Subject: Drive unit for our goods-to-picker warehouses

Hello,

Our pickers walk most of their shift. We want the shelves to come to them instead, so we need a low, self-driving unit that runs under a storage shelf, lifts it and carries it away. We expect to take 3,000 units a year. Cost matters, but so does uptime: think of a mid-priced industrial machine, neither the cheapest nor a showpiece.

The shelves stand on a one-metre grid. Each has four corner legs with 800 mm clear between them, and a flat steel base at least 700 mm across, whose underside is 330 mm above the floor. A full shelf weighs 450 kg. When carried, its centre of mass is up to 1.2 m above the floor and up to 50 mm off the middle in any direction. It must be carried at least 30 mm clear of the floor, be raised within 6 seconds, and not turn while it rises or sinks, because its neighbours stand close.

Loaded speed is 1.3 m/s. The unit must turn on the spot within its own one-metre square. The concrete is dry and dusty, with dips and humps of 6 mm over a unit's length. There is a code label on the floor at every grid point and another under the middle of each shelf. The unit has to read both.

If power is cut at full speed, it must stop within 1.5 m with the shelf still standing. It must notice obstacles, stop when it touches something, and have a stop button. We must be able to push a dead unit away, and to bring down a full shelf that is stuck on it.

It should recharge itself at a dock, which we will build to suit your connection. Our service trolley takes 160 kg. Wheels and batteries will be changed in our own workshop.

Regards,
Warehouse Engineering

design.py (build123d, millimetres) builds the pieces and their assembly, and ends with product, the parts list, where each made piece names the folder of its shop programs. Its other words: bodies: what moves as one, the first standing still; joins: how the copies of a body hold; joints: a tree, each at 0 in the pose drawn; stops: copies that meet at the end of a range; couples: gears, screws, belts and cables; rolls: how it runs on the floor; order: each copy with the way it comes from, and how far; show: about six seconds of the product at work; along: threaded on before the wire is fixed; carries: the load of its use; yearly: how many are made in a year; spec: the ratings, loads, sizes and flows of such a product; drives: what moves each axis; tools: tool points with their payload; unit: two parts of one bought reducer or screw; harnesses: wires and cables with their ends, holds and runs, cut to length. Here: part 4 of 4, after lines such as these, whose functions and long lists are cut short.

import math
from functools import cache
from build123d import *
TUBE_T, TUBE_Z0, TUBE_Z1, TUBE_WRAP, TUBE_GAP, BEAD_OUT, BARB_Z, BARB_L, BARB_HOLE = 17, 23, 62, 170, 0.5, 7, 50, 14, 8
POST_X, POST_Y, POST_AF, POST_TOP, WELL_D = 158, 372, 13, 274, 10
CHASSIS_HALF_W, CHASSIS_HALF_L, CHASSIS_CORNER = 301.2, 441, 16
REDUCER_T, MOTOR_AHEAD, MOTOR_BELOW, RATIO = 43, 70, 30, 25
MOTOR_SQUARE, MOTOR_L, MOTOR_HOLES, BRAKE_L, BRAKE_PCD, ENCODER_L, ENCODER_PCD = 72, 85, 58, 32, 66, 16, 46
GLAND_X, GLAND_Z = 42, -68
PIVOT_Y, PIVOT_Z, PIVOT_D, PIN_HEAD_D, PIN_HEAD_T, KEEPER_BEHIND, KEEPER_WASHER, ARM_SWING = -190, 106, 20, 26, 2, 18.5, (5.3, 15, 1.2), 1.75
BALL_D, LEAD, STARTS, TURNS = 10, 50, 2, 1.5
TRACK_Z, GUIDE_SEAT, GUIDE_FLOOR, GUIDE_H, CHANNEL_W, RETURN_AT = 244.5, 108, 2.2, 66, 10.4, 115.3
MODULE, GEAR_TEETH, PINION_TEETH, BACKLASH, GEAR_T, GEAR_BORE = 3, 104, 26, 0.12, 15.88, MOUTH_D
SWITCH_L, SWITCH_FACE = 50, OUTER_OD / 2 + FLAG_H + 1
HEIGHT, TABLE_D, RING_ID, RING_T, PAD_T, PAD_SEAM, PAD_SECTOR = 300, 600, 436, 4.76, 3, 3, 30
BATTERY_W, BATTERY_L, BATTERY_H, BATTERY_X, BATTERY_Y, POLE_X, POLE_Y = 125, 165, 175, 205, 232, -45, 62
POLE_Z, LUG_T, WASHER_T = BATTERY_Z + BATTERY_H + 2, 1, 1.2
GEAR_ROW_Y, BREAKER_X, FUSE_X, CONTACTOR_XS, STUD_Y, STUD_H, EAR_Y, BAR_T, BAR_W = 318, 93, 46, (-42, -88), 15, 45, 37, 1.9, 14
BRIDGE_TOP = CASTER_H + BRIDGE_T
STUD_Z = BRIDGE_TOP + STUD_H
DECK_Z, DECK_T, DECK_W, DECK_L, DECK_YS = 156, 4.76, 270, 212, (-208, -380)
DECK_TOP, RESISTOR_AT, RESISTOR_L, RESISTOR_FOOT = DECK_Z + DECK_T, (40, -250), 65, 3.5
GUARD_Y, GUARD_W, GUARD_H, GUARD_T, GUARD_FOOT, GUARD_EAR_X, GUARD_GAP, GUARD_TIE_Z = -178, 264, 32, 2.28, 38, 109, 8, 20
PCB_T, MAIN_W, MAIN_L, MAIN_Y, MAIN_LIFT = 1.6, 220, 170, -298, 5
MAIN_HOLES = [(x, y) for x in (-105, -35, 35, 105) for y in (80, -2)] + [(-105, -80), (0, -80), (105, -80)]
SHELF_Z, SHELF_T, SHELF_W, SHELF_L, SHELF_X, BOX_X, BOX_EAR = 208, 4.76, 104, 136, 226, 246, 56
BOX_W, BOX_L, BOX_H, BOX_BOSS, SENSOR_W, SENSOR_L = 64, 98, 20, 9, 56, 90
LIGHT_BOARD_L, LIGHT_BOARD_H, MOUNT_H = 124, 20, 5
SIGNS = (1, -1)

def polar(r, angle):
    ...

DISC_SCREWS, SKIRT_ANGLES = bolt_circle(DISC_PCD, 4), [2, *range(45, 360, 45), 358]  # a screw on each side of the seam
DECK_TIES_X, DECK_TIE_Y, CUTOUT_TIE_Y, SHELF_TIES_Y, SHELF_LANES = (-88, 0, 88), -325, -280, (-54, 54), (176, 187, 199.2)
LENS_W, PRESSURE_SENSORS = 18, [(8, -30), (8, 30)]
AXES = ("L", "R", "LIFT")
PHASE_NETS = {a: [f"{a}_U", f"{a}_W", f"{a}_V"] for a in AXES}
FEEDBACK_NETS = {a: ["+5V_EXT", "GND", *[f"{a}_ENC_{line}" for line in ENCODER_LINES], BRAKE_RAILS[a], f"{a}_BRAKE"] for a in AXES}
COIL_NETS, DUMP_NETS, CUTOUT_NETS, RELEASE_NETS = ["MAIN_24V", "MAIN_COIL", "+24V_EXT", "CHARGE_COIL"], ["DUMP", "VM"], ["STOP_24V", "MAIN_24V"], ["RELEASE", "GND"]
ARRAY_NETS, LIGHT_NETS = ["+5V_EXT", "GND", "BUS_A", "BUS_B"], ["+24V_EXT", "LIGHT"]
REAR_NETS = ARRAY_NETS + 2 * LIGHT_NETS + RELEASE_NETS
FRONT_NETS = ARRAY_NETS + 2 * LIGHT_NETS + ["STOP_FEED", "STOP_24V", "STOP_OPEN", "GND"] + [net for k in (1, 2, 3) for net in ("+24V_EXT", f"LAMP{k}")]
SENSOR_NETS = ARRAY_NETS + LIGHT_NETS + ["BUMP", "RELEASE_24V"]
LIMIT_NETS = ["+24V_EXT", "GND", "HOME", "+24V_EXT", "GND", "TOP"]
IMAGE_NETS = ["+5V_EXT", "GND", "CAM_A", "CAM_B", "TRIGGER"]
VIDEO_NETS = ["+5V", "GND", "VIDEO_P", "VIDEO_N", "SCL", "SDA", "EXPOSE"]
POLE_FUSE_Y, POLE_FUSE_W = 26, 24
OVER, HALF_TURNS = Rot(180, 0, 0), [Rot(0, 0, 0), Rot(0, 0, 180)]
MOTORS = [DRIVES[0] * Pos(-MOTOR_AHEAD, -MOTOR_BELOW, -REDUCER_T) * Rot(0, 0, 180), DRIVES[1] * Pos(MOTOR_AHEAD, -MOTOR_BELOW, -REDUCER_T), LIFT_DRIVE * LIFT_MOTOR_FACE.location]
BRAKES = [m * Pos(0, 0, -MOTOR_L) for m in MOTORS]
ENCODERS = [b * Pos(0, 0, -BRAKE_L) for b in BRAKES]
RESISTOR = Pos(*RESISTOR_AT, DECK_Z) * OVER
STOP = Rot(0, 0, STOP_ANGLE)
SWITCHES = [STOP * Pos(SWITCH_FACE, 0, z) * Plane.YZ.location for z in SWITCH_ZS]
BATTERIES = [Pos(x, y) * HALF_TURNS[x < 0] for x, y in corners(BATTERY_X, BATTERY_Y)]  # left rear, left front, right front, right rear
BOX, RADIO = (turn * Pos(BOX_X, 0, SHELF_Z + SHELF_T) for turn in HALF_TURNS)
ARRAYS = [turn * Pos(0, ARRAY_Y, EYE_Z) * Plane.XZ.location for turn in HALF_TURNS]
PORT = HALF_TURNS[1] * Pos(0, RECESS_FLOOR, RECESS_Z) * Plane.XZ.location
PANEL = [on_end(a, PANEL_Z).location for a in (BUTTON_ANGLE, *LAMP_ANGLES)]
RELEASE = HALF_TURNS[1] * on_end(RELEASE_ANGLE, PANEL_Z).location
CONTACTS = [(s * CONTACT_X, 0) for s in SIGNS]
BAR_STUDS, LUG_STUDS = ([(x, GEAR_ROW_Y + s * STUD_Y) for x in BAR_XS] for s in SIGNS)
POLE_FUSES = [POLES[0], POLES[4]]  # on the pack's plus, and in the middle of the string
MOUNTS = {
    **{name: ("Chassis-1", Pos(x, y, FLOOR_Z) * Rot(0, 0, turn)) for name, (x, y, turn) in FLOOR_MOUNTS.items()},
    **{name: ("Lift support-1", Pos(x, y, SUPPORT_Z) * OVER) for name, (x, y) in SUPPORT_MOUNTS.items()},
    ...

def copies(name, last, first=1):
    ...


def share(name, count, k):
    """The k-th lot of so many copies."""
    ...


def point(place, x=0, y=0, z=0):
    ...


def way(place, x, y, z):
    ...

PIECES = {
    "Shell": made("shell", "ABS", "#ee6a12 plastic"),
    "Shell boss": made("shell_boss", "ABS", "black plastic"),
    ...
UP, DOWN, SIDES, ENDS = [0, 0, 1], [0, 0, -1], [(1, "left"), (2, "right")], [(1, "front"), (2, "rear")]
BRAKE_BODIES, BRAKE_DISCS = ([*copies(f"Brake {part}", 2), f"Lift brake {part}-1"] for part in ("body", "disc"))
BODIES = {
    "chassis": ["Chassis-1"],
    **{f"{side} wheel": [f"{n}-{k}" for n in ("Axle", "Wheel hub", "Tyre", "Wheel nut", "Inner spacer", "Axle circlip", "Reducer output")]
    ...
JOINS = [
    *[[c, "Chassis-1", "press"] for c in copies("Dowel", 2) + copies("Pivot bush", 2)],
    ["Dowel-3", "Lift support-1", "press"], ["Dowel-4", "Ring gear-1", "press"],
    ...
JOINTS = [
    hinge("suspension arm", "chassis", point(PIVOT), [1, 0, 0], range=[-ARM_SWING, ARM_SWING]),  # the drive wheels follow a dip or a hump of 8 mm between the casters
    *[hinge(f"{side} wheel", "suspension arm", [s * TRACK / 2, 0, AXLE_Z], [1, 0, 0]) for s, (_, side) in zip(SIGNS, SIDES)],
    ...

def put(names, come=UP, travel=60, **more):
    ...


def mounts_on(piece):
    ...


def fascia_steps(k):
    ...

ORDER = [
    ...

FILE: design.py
    {"group": "lift", "steps": [
        put("Lift support-1"), put("Dowel-3"), put(mounts_on("Lift support"), DOWN), put(copies("Short standoff", 4)), put("Camera hood-1"), put("Camera window-1", DOWN),
        put("@floor camera"), put(share("Long standoff", 4, 1)), put("Image board-1"), put(share("Long standoff", 4, 2)),
        put("Camera board-2"), put("Camera lens-2"), put("Lens baffle-2"), put("Camera hood-2"), put("Camera window-2"), put(copies("Camera screw", 4)),
        put("@ball screw", UP, 180), put(copies("Base screw", 8), DOWN), put("Wiper-1", UP, 10, lead=LEAD, at=[0, 0, TRACK_Z]), put("Dust cap-1"), put(copies("Cap screw", 4)),
        put("Stop bracket-1", way(STOP, 1, 0, 0)), put(copies("Bracket screw", 2), DOWN), put(copies("Limit sensor", 2), way(STOP, 1, 0, 0)), put(copies("Sensor nut", 2), way(STOP, 1, 0, 0)),
        put("@lift gearmotor", DOWN, 80), put(copies("Lift reducer screw", 4), DOWN), put("Pinion-1", UP, 110), put("Pinion washer-1"), put("Pinion screw-1", UP, 80)]},
    put("@lift", UP, 200), put(copies("Support screw", 4)),
    put(["Fuse-1", "Disconnect-1", *copies("Contactor", 2)]), put(copies("Switchgear screw", 8)), put("Long busbar-1"), put(copies("Stud nut", 4)),
    {"group": "deck", "steps": [put("Board deck-1"), put("Brake resistor-1", DOWN), put(copies("Resistor screw", 4), DOWN)]},
    put("@deck"), put("Cable guard-1"), put(copies("Deck screw", 4)), put(["Thermal pad-1", *copies("Board spacer", len(MAIN_HOLES))]),
    {"group": "controller", "steps": [put("Main board-1"), put("Processor socket-1"), put(copies("Processor standoff", 4)), put(share("Processor screw", 4, 1), DOWN),
                                      put("Processor board-1"), put(share("Processor screw", 4, 2))]},
    put("@controller"), put(copies("Board screw", len(MAIN_HOLES))),
    put(copies("Shelf post", 4)), put(copies("Wheel shelf", 2)), put(copies("Shelf screw", 4)), put(["Sensor box-1", "Radio-1"]), put(copies("Box screw", 4)),
    put("Sensor board-1"), put(copies("Sensor board screw", 4)), put(copies("Antenna", 2), [-1, 0, 0], 20),
    put(copies("Shell post", 4)),
    *[{"group": f"tray {k}", "steps": [put(tray), put(mounts_on(tray), way(BATTERIES[k - 1], -1, 0, 0), 20)]} for k, tray in enumerate(copies("Battery tray", 4), 1)],
    *[put(f"@tray {k}", UP, 200) for k in range(1, 5)], put(copies("Tray screw", 8)), put(copies("Battery mat", 4), UP, 200), put(copies("Battery", 4), UP, 200),
    put(copies("Pole fuse", 2) + copies("Thermistor", 2)), put(copies("Pole washer", 8)), put(copies("Pole bolt", 8) + copies("Stud nut", 8, 5)), put(copies("Pole cap", 8)),
    put(copies("Strap pad", 4)), put(copies("Battery strap", 4), UP, 200), put(copies("Strap screw", 8)),
    *[{"group": f"{end} panel", "steps": fascia_steps(k)} for k, end in ENDS],
    {"group": "cover", "steps": [put("Shell-1"), put("@front panel", [0, 1, 0], 150), put("@rear panel", [0, -1, 0], 150), put(copies("Shell boss", 4), DOWN, 20),
                                 put("Bumper strip-1", [0, -1, 0], 400), put("Bumper strip-2", [0, 1, 0], 400)]},
    put("@cover", UP, 300), put(copies("Shell screw", 4)),
    {"group": "head", "steps": [put("Head carrier-1"), put("Skirt-1", DOWN), *[put(f"Skirt screw-{k}", [*polar(1, a), 0], 20) for k, a in enumerate(SKIRT_ANGLES, 1)],
                                put("Turntable ring-1"), put(copies("Ring screw", 8)), put(copies("Top pad", 2))]},
    put("@head", UP, 100), put(copies("Head screw", 8)), put("Centre disc-1"), put(copies("Disc screw", 4)),
]

# ---- Wiring
# 48 V: four batteries in series (57.6 V on charge), with a 30 A fuse on the plus pole and another in the middle of the string; their silicone AWG12 bears 38 A.
#   Behind the disconnect, the main contactor feeds the three motor bridges (25 A; a motor takes 8.3 A, 20 A at peak), the charge contactor leads to the rear
#   contacts (25 A), and a 5 A fuse feeds the converters. From 59.1 V the chopper burns braking energy in the resistor under the deck (18 A, 500 J a stop);
#   the resistor's thermal switch lies in the main contactor's coil lead. A second lead from the charge contacts wakes the converters, which stop under 43 V.
# 24 V, 2.5 A: lights, lamps, limit sensors, charge contactor and, through the stop button, the main contactor and the three brakes.
#   24 V, 1.4 A from outside, at the socket in the rear fascia, opens the wheel brakes, so that a dead unit can be pushed; with the stop button out it also opens
#   the lift brake, and the shelf sinks against the brake resistor.
# 12 V, 1.5 A: gate drivers and radio. 5 V, 1.5 A: encoders, cameras, obstacle sensors, sensor board and the 3.3 V logic.
# Each motor has a phase harness to its bridge, and a feedback harness for its encoder, commutation tracks and brake. The lift's are tied under its support on the
#   bench, and part from the unit at the main board. Power and radio run along the right side, the sensors' wires along the left.
X, Y, LEFT, RIGHT, FRONT, REAR = [1, 0, 0], [0, 1, 0], [1, 0, 0], [-1, 0, 0], [0, -1, 0], [0, 1, 0]
COLOURS = ["red", "black", "white", "green", "yellow", "blue", "orange", "violet", "brown", "grey"]
SHELF_TOP, PACK_AMPS = SHELF_Z + SHELF_T, 25


def socket(ref, board="Main board-1", **more):
    return {"board": board, "ref": ref, **more}


def terminal(on, by, place, at, out, row=Y, **more):
    return {"on": on, "by": by, "at": point(place, *at), "out": way(place, *out), "row": way(place, *row), **more}


def pole(k, sign, out, layer=0):
    return {"on": f"Battery-{k}", "by": "ring M5", "at": point(BATTERIES[k - 1], POLE_X, sign * POLE_Y, POLE_Z + layer * LUG_T), "out": out, "row": UP}


def stud(on, at, out, z=STUD_Z):
    return {"on": on, "by": "ring M6", "at": [*at, z], "out": out, "row": UP}


def mounted(name, d, **more):
    place = MOUNTS[name][1]
    return {"tie": f"Tie mount-{list(MOUNTS).index(name) + 1}", "at": point(place, z=MOUNT_H + d / 2), "along": way(place, *Y), **more}


def pole_fuse(k):
    return terminal(f"Pole fuse-{k}", "ferrule", POLE_FUSES[k - 1], (-POLE_FUSE_W / 2, POLE_FUSE_Y, 10), RIGHT)


def guard_tie(x, d):
    return {"tie": "Cable guard-1", "at": [x, GUARD_Y - d / 2, DECK_TOP + GUARD_TIE_Z], "along": UP, "after": "Board screw-1"}


def deck_tie(x, y, d, along):
    return {"tie": "Board deck-1", "at": [x, y, DECK_TOP + d / 2], "along": along}


def shelf_tie(side, lane, k, d):
    return {"tie": f"Wheel shelf-{1 if side > 0 else 2}", "at": [side * SHELF_LANES[lane], SHELF_TIES_Y[k], SHELF_TOP + d / 2], "along": Y}


def straight(nets, a, b, size="AWG24", amps=0.3, first=1):
    """Pin for pin from a, which starts at its pin first, to b."""
    return [[net, f"{a}.{first + k}", f"{b}.{k + 1}", f"{size} {COLOURS[k]}", amps] for k, net in enumerate(nets)]


def heavy(net, a, b, amps=PACK_AMPS):
    return [net, a, b, f"AWG12 silicone {'black' if net == 'GND' else 'red'}", amps]


def harness(name, after, ends, holds, runs, wires=(), cables=()):
    return {"name": name, "after": after, "ends": ends, "holds": holds, "runs": runs, "wires": list(wires), "cables": list(cables)}


def covered(cover, *via):
    return {"via": list(via), "cover": cover}


MOTORS_WIRED = ("Beam screw-1", "Beam screw-3", "Lift reducer screw-1")  # while their sockets still lie open


def phases(k, name, holds, via):
    ends = {"motor": terminal(f"Motor stator-{k}", "lead", MOTORS[k - 1], (GLAND_X, 0, GLAND_Z), X, pitch=3.8), "bridge": socket(f"J{2 + k}", keyed="length and label", after="Board screw-1")}
    wires = [[net, f"bridge.{n}", f"motor.{n}", f"AWG14 silicone {colour}", 8.3] for n, (net, colour) in enumerate(zip(PHASE_NETS[AXES[k - 1]], ("brown", "grey", "black")), 1)]
    return harness(f"{name} phases", MOTORS_WIRED[k - 1], ends, holds, [["motor", *via, "bridge"]], wires)


def feedback(k, name, holds, encoder, brake, trunk):
    nets = FEEDBACK_NETS[AXES[k - 1]]
    ends = {"encoder": terminal(f"Encoder body-{k}", "JST PH 8", ENCODERS[k - 1], (26, 0, -ENCODER_L / 2), X),
            "brake": terminal(BRAKE_BODIES[k - 1], "lead", BRAKES[k - 1], (38, 0, -20), X), "main": socket(f"J{5 + k}", keyed="length and label", after="Board screw-1")}
    return harness(f"{name} feedback", MOTORS_WIRED[k - 1], ends, holds, [covered("twisted", "encoder", *encoder), ["brake", *brake], covered("braid", *trunk, "main")],
                   straight(nets[:8], "main", "encoder", "AWG26", 0.1) + straight(nets[8:], "main", "brake", amps=0.5, first=9))


def wheel_harnesses(k, s, name):
    fork = {"at": [s * 56, -150, 82], "along": [s * 0.15, -0.8, 0.6]}
    return [phases(k, name, {"guard": guard_tie(s * 90, 8)}, [160, [s * 93, -150, 78], [s * 90, -180, 120], "guard", 110, [s * 87, -188, 212], [s * 78, -210, 228]]),
            feedback(k, name, {"fork": fork, "guard": guard_tie(s * 70, 6)}, [60, "fork"], [50, "fork"],
                     ["fork", 115, [s * 67, -178, 122], "guard", 80, [s * 62, -200, 206]])]


def side_link(s, name, plus, minus):
    return harness(name, "Pole fuse-1", {"front": pole(*(plus if s > 0 else minus), REAR), "rear": pole(*(minus if s > 0 else plus), FRONT)},
                   {"a": shelf_tie(s, 0, 0, 6), "b": shelf_tie(s, 0, 1, 6)}, [covered("braid", "front", 110, "a", 109, "b", 110, "rear")], [heavy("+36V_TAP" if s > 0 else "+12V_TAP", "front.1", "rear.1")])


def thermistor_lead(k, s):
    ends = {"probe": terminal(f"Thermistor-{k}", "lead", BATTERIES[k], (POLE_X - 10, 0, POLE_Z + 0.5), RIGHT), "main": socket(f"J{13 + k}")}
    return harness(f"Thermistor {k}", "Pole fuse-1", ends, {"deck": deck_tie(s * (DECK_W / 2 - 2.5), DECK_TIE_Y, 2, Y)},
                   [covered("twisted", "probe", 135, [s * 128, -240, 209], [s * 122, -270, 185], [s * 124, -302, 164], "deck", 85, [s * 128, -348, 175], [s * 112, -364, 194], "main")],
                   straight([f"NTC{k}", "GND"], "main", "probe", "AWG26", 0.01))


def video_link(k, camera):
    wires = straight([net if n < 2 else f"{net}>{camera}_{net}" for n, net in enumerate(VIDEO_NETS)], "camera", "image", "AWG28", 0.15)
    return harness(f"{camera.title()} camera", ("Image board-1", "Camera board-2")[k - 1], {"camera": socket("J1", f"Camera board-{k}"), "image": socket(f"J{k + 1}", "Image board-1", keyed="wired pin for pin, so either end fits")},
                   {}, [covered("twisted", "camera", 70, "image")], wires)


def bumper_hose(k, end, d, ends=(), runs=(), wires=()):
    """The hose from an air tube to its sensor, and what shares its ties."""
    s = SIGNS[2 - k]
    fittings = {"tube": terminal(f"Air tube-{k}", "fitting", HALF_TURNS[k - 1], (0, BARB_L - CHASSIS_HALF_L, BARB_Z), REAR, X),
                "sensor": terminal("Sensor board-1", "fitting", BOX, (*PRESSURE_SENSORS[k - 1], BOX_BOSS + PCB_T + 4), UP)}
    holds = {"floor": mounted(f"{end} hose floor", 4.2), "post": {"tie": f"Shell post-{3 - k}", "at": [POST_X, s * (POST_Y + POST_AF / 2 + 2.1), 120], "along": UP},
             **{tie: mounted(f"{end} hose {tie}", d) for tie in "ab"}, "shelf": shelf_tie(1, 2, k - 1, d)}
    hose = ["tube", 100, [22, s * 409, 46], "floor", 135, [108, s * 402, 46], [124, s * 398, 62], [152, s * 386, 88], "post", 150, [148, s * 376, 165], [137, s * 335, 175], "a", 106, "b",
            162, [142, s * 134, 178], [190, s * 98, 208], "shelf", 135, [202, s * 18, 224], [228, s * 4, 250], [251, s * 20, 254], "sensor"]
    return harness(f"{end.title()} loom", "Pole fuse-1", fittings | dict(ends), holds, [hose, *runs], wires, [{"kind": "PU hose 4x2.5", "d": 4, "from": "tube", "to": "sensor"}])


def panel_ends(k):
    return {"array": terminal(f"Obstacle sensor-{k}", "JST PH 4", ARRAYS[k - 1], (-54, 11, -8), Y, X),
            **{f"light{n}": socket("J1", copy) for n, copy in enumerate(share("Light board", 2, k), 1)}}


PANEL_WIRES = straight(ARRAY_NETS, "plug", "array") + straight(LIGHT_NETS, "plug", "light1", first=5) + straight(LIGHT_NETS, "plug", "light2", first=7)
PANEL_TIES = ("right", "left", "corner")
SERVICE_LOOP, CHARGE_LOOP, RELEASE_AMPS = 230, 270, 1.4  # the shell lifts 160 on its loops, which bares all three plugs
CHARGE_PLUG, TAIL_PLUG = {"by": "Powerpole", "at": [-75, 380, 185], "row": UP}, {"by": "Micro-Fit 2x5", "at": [126, 345, 190], "row": UP, "after": "@cover"}
HARNESSES = [
    *wheel_harnesses(1, 1, "Left"), *wheel_harnesses(2, -1, "Right"),
    phases(3, "Lift", {**{tie: mounted(f"phases {tie}", 8) for tie in "abc"}, "guard": guard_tie(50, 8)},
           [110, [5, 58, 76], [30, 70, 96], "a", 88, [42, 0, 102], "b", 69, "c", 145, [34, -152, 105], [50, -180, 135], "guard", 135, [44, -188, 214], [18, -214, 234]]),
    feedback(3, "Lift", {**{tie: mounted(f"feedback {tie}", 6) for tie in "ab"}, "guard": guard_tie(-50, 6)},
             [90, [-46, 0, 85], "a"], [95, [-38, 18, 82], [-40, -10, 98], "a"],
             ["a", 69, "b", 145, [-34, -152, 106], [-50, -180, 135], "guard", 90, [-34, -200, 208]]),
    video_link(1, "DOWN"), video_link(2, "UP"),

    harness("Camera link", "Image board-1", {"image": socket("J1", "Image board-1"), "main": socket("J10", after="Board screw-1")},
            {"support": mounted("cameras", 4), "guard": guard_tie(30, 4)},
            [covered("twisted", "image", 130, [0, -45, 168], [2, -62, 140], [0, -76, 110], "support", 140, [12, -148, 108], [28, -174, 134], "guard", 75, [24, -200, 204], "main")],
            straight(IMAGE_NETS, "main", "image", amps=0.5)),

    harness("Brake resistor", "Resistor screw-1",
            {"resistor": terminal("Brake resistor-1", "lead", RESISTOR, (RESISTOR_L / 2, 0, 12), X, pitch=6), "main": socket("J17", after="Board screw-1")}, {},
            [covered("braid", "resistor", 145, [110, -250, 146], [121, -250, 165], [116, -262, 205], "main")],
            [[net, f"main.{n}", f"resistor.{n}", "AWG16 silicone white", 2] for n, net in enumerate(DUMP_NETS, 1)]),
    harness("Thermal switch", "Resistor screw-1",
            {"switch": terminal("Brake resistor-1", "lead", RESISTOR, (RESISTOR_L / 2, 0, 20), X), "main": socket("J18", after="Board screw-1")},
            {"deck": deck_tie(DECK_W / 2 - 2.5, CUTOUT_TIE_Y, 3, Y)},
            [covered("braid", "switch", 112, [114, -246, 137], [131, -247, 158], "deck", 88, [130, -297, 178], [108, -300, 200], "main")],
            straight(CUTOUT_NETS, "main", "switch", "AWG22 PTFE", 0.2)),

    side_link(1, "Left battery link", (2, 1), (1, -1)), side_link(-1, "Right battery link", (4, 1), (3, -1)),
    harness("Front battery link", "Pole fuse-1", {"right": pole_fuse(2), "left": pole(2, -1, FRONT)},
            {tie: deck_tie(x, MAIN_Y - DECK_L / 2 + 2.5, 6, X) for tie, x in zip("abc", DECK_TIES_X)},
            [covered("braid", "right", 150, [-122, -335, 218], [-130, -388, 180], "a", 89, "b", 89, "c", 150, [130, -388, 180], [150, -335, 210], "left")], [heavy("+24V_TAP", "right.1", "left.1")]),
    harness("Pack lead", "Pole fuse-1", {"pack": pole_fuse(1), "switch": stud("Disconnect-1", LUG_STUDS[0], FRONT)}, {},
            [covered("braid", "pack", 135, [108, 300, 208], [95, 266, 180], "switch")], [heavy("+48V", "pack.1", "switch.1")]),
    harness("Power", "Pole fuse-1",
            {"switched": stud("Contactor-1", LUG_STUDS[2], LEFT), "feed": stud("Fuse-1", LUG_STUDS[1], FRONT),
             "minus": pole(4, -1, [0.707, -0.707, 0]), "logic minus": pole(4, -1, LEFT, 1), "motors": socket("J1"), "logic": socket("J2"), "coils": socket("J9"),
             "charger": stud("Contactor-2", LUG_STUDS[3], FRONT, STUD_Z + LUG_T), "wake": socket("J19", keyed="the opposite gender to the motor supply's"),
             **{f"coil{k}": terminal(f"Contactor-{k}", "lead", Pos(x, GEAR_ROW_Y, BRIDGE_TOP), (0, -27, 25), FRONT, X) for k, x in enumerate(CONTACTOR_XS, 1)}},
            {"studs": {"at": [-40, 260, 160], "along": RIGHT}, "fork": {"at": [-108, 250, 178], "along": [-0.6, -0.6, 0.5]}, "rear": mounted("power a", 14),
             "a": shelf_tie(-1, 1, 1, 14), "b": shelf_tie(-1, 1, 0, 14), "front": mounted("power b", 14), "ahead": mounted("power c", 9)},
            [["switched", 90, [-8, 292, 157], [-10, 270, 160], "studs"], ["feed", 110, [32, 266, 158], "studs"], ["studs", 77, "fork"],
             ["coil1", 100, [-60, 270, 142], "fork"], ["coil2", 70, [-88, 272, 148], "fork"], ["charger", 55, "fork"], ["fork", 90, "rear"],
             ["minus", 135, [-128, 262, 207], "rear"], ["logic minus", 150, [-120, 280, 205], "rear"],
             covered("braid", "rear", 145, [-141, 130, 202], [-178, 92, 217], "a", 109, "b", 145, [-178, -92, 217], [-141, -130, 202], "front"),
             ["front", 130, [-112, -262, 212], "motors"], ["front", 121, "ahead", 100, [-131, -322, 208], [-114, -324, 228], "logic"], ["front", 90, [-112, -225, 200], "coils"],
             ["front", 110, [-118, -228, 222], "wake"]],
            [heavy("VM", "switched.1", "motors.2"), heavy("GND", "minus.1", "motors.1"), heavy("VBAT", "feed.1", "logic.1", 2), heavy("GND", "logic minus.1", "logic.2", 2),
             heavy("CHARGE", "charger.1", "wake.2", 2), *straight(COIL_NETS[:2], "coils", "coil1", "AWG22"), *straight(COIL_NETS[2:], "coils", "coil2", "AWG22", first=3)]),
    harness("Charge leads", "Pole fuse-1",
            {"switched": stud("Contactor-2", LUG_STUDS[3], RIGHT), "minus": pole(4, -1, REAR, 2), "plug": {**CHARGE_PLUG, "out": RIGHT, "mates": "Charge port.plug", "after": "@cover"}}, {},
            [["switched", 125, [-120, 320, 160], [-122, 368, 178], "plug"], ["minus", 125, [-150, 335, 214], [-125, 372, 194], "plug"]],
            [heavy("CHARGE", "switched.1", "plug.1"), heavy("GND", "minus.1", "plug.2")]),
    harness("Charge port", "Contact nut-1",
            {**{f"contact{k}": terminal(f"Contact nut-{k}", "ring M6", PORT, (*at, -9.2), out, DOWN) for k, at, out in zip((1, 2), CONTACTS, (X, Y))},
             "plug": {**CHARGE_PLUG, "out": LEFT, "mates": "Charge leads.plug", "after": "@cover"}}, {tie: mounted(f"charge {tie}", 9) for tie in "ab"},
            [["contact1", 66, "a"], ["contact2", 140, [10, 412, 205], [-25, 410, 197], [-60, 424, 186], "a"],
             covered("braid", "a", 92, [-128, 424, 165], "b", CHARGE_LOOP, [-128, 416, 78], [-95, 414, 84], [-55, 408, 118], [-14, 398, 150], [-24, 382, 182], "plug")],
            [heavy("CHARGE", "contact1.1", "plug.1"), heavy("GND", "contact2.1", "plug.2")]),
    thermistor_lead(1, 1), thermistor_lead(2, -1),

    harness("Sensor link", "Pole fuse-1", {"main": socket("J11"), "box": socket("J1", "Sensor board-1")}, {"tray": mounted("link", 6), "shelf": shelf_tie(1, 1, 0, 6)},
            [covered("twisted", "main", 168, [108, -300, 198], "tray", 145, [142, -130, 205], [178, -92, 214], "shelf", 100, [192, -26, 228], [208, -20, 252], "box")],
            [[*wire[:4], RELEASE_AMPS if wire[0] in ("GND", "RELEASE_24V") else wire[4]] for wire in straight(SENSOR_NETS, "main", "box")]),
    harness("Limit sensors", "Pole fuse-1",
            {"box": socket("J3", "Sensor board-1"), **{f"sensor{k}": terminal(f"Limit sensor-{k}", "lead", place, (0, 0, SWITCH_L), UP) for k, place in enumerate(SWITCHES, 1)}},
            {"tray": mounted("limits", 6), "shelf": shelf_tie(1, 1, 1, 6)},
            [["sensor1", 120, [104, 204, 232], [122, 210, 204], "tray"], ["sensor2", 140, [106, 208, 244], [124, 214, 208], "tray"],
             ["tray", 145, [142, 130, 205], [178, 92, 214], "shelf", 125, [192, 18, 232], [214, 16, 258], "box"]],
            cables=[{"kind": "3x0.14 cable", "d": 2.9, "from": "box", "to": f"sensor{k + 1}",
                     "cores": [[LIMIT_NETS[3 * k + n], str(3 * k + n + 1), str(n + 1), colour, 0.02] for n, colour in enumerate(("brown", "blue", "black"))]} for k in (0, 1)]),
    bumper_hose(1, "front", 4.2),
    bumper_hose(2, "rear", 7, {"box": socket("J2", "Sensor board-1"), "plug": {**TAIL_PLUG, "out": FRONT, "mates": "Rear panel.plug"}},
                [covered("twisted", "box", 105, [220, 6, 254], [203, 8, 230], "shelf"), covered("twisted", "a", 66, "plug")], straight(REAR_NETS, "box", "plug")),
    harness("Radio", "Pole fuse-1",
            {"lan": terminal("Radio-1", "RJ45", RADIO, (-16, 46, 13), Y, X), "dc": terminal("Radio-1", "barrel", RADIO, (16, 46, 13), Y, X),
             "processor": socket("J2", "Processor board-1", out=RIGHT), "main": socket("J13")},
            {"a": mounted("radio a", 7), "b": mounted("radio b", 7), "fork": {"at": [-195, -112, 196], "along": [0.9, -0.2, -0.35]}},
            [["lan", 75, [-224, -95, 216], "fork"], covered("twisted", "dc", 95, [-245, -98, 215], "fork"), ["fork", 105, [-148, -128, 182], "a", 106, "b"],
             ["b", 195, [-124, -320, 188], [-90, -338, 194], "processor"], ["b", 115, [-126, -325, 196], [-112, -350, 200], "main"]],
            straight(["+12V_EXT", "GND"], "main", "dc", "AWG22", 0.4), [{"kind": "Cat6 slim patch cable", "d": 4, "from": "lan", "to": "processor"}]),

    harness("Front panel", "Lamp nut-3",
            {**panel_ends(1), "plug": socket("J12", after="@cover"), "stop": terminal("Stop button-1", "solder", PANEL[0], (0, 0, -22), DOWN, X, pitch=4),
             **{f"lamp{k}": terminal(f"Status lamp-{k}", "lead", PANEL[k], (0, 0, -18), DOWN, X) for k in (1, 2, 3)}},
            {tie: mounted(f"front {tie}", d) for tie, d in zip(PANEL_TIES, (9, 7, 5))},
            [covered("braid", "plug", SERVICE_LOOP, [-32, -372, 222], [-85, -366, 244], [-122, -390, 232], [-104, -420, 216], "right"),
             covered("twisted", "array", 75, [-54, -420, 195], "right"), ["light2", 190, [-170, -385, 220], [-72, -404, 206], [-52, -416, 212], "right"],
             ["right", 138, [0, -432, 216], "left", 135, [135, -418, 188], "corner"], ["left", 145, [165, -390, 222], "light1"],
             ["left", 145, [125, -412, 195], [148, -392, 160], "stop"], *[["corner", 55 + 15 * k, point(PANEL[k], 0, 18, -28), f"lamp{k}"] for k in (1, 2, 3)]],
            PANEL_WIRES + straight(FRONT_NETS[8:12], "plug", "stop", "AWG22", 1.7, 9)
            + [wire for k in (1, 2, 3) for wire in straight(["+24V_EXT", f"LAMP{k}"], "plug", f"lamp{k}", amps=0.02, first=11 + 2 * k)]),
    harness("Rear panel", "Socket nut-1",
            {**panel_ends(2), "plug": {**TAIL_PLUG, "out": REAR, "mates": "Rear loom.plug"}, "release": terminal("Release socket-1", "solder", RELEASE, (0, 0, -18), DOWN, X, pitch=4)},
            {tie: mounted(f"rear {tie}", d) for tie, d in zip(PANEL_TIES, (3, 7, 3))},
            [["light1", 145, [-170, 385, 220], "right", 190, [0, 420, 212], [72, 406, 208], [88, 416, 212], "left"], ["left", 135, [135, 418, 188], "corner"],
             covered("twisted", "array", 90, [60, 420, 178], [86, 420, 202], "left"),
             ["light2", 88, [182, 378, 212], [172, 404, 188], "corner"], ["corner", 70, point(RELEASE, 0, 18, -28), "release"],
             covered("braid", "left", SERVICE_LOOP, [38, 424, 220], [28, 396, 238], [70, 386, 236], [116, 382, 204], "plug")],
            PANEL_WIRES + straight(RELEASE_NETS, "plug", "release", amps=RELEASE_AMPS, first=9)),
]

PAYLOAD_KG, LIFT_RATIO = 450, GEAR_TEETH / PINION_TEETH
product = {
    "name": "Shelf-lifting warehouse drive unit",
    "yearly": 3000,
    "pieces": PIECES, "bodies": BODIES, "joins": JOINS, "joints": JOINTS, "order": ORDER, "harnesses": HARNESSES,
    "stops": [{"joint": "lift", "at": 0, "between": ["Stop dog-1", "Stop bracket-1"]}, {"joint": "lift", "at": 360 * TURNS, "between": ["Stop dog-2", "Stop bracket-1"]},
              {"joint": "suspension arm", "at": -ARM_SWING, "between": ["Caster beam-1", "Stop buffer-3"]},
              {"joint": "suspension arm", "at": ARM_SWING, "between": ["Caster beam-1", "Stop buffer-1"]}],
    "couples": [{"follows": "pinion", "drive": "lift", "ratio": -LIFT_RATIO, "between": ["Pinion-1", "Ring gear-1"]},
                {"follows": "lift rotor", "drive": "pinion", "ratio": RATIO, "between": ["Lift reducer input-1", "Lift reducer output-1"], "unit": True},
                *[{"follows": f"{side} rotor", "drive": f"{side} wheel", "ratio": RATIO, "between": [f"Reducer input-{k}", f"Reducer output-{k}"], "unit": True} for k, side in SIDES]],
    # 1.25 N m (3 at peak) x 25 x 0.9 at each wheel; the lift's reducer is limited to 46 N m, ahead of the 4:1 mesh
    "drives": [*[{"joint": f"{side} wheel", "by": [f"Motor stator-{k}", f"Motor rotor-{k}"], "rated": 28, "peak": 67, "speed": 744, "brake": True} for k, side in SIDES],
               {"joint": "lift", "by": ["Motor stator-3", "Motor rotor-3"], "rated": 108, "peak": 178, "speed": 108, "brake": True}],
    "tools": [{"on": "Turntable ring-1", "at": [0, 0, HEIGHT], "payload_kg": PAYLOAD_KG}],
    "carries": [{"on": copies("Top pad", 2), "newtons": round(PAYLOAD_KG * 9.81)}],
    "rolls": {"along": [0, -1, 0], "wheels": [[f"{side} wheel", f"Tyre-{k}"] for k, side in SIDES] + [[f"{end} caster wheels", f"Caster wheels-{k}"] for k, end in ENDS]},
    "show": [{"move": {"roll": 500}, "seconds": 1.2}, {"move": {"lift": 360 * TURNS}, "seconds": 2}, {"move": {"roll": 1000}, "seconds": 1.2}, {"move": {"lift": 0}, "seconds": 2}],
    "spec": {"grams": 145000, "size": [642, 930, HEIGHT], "volts": 48, "watts": 1200},
}
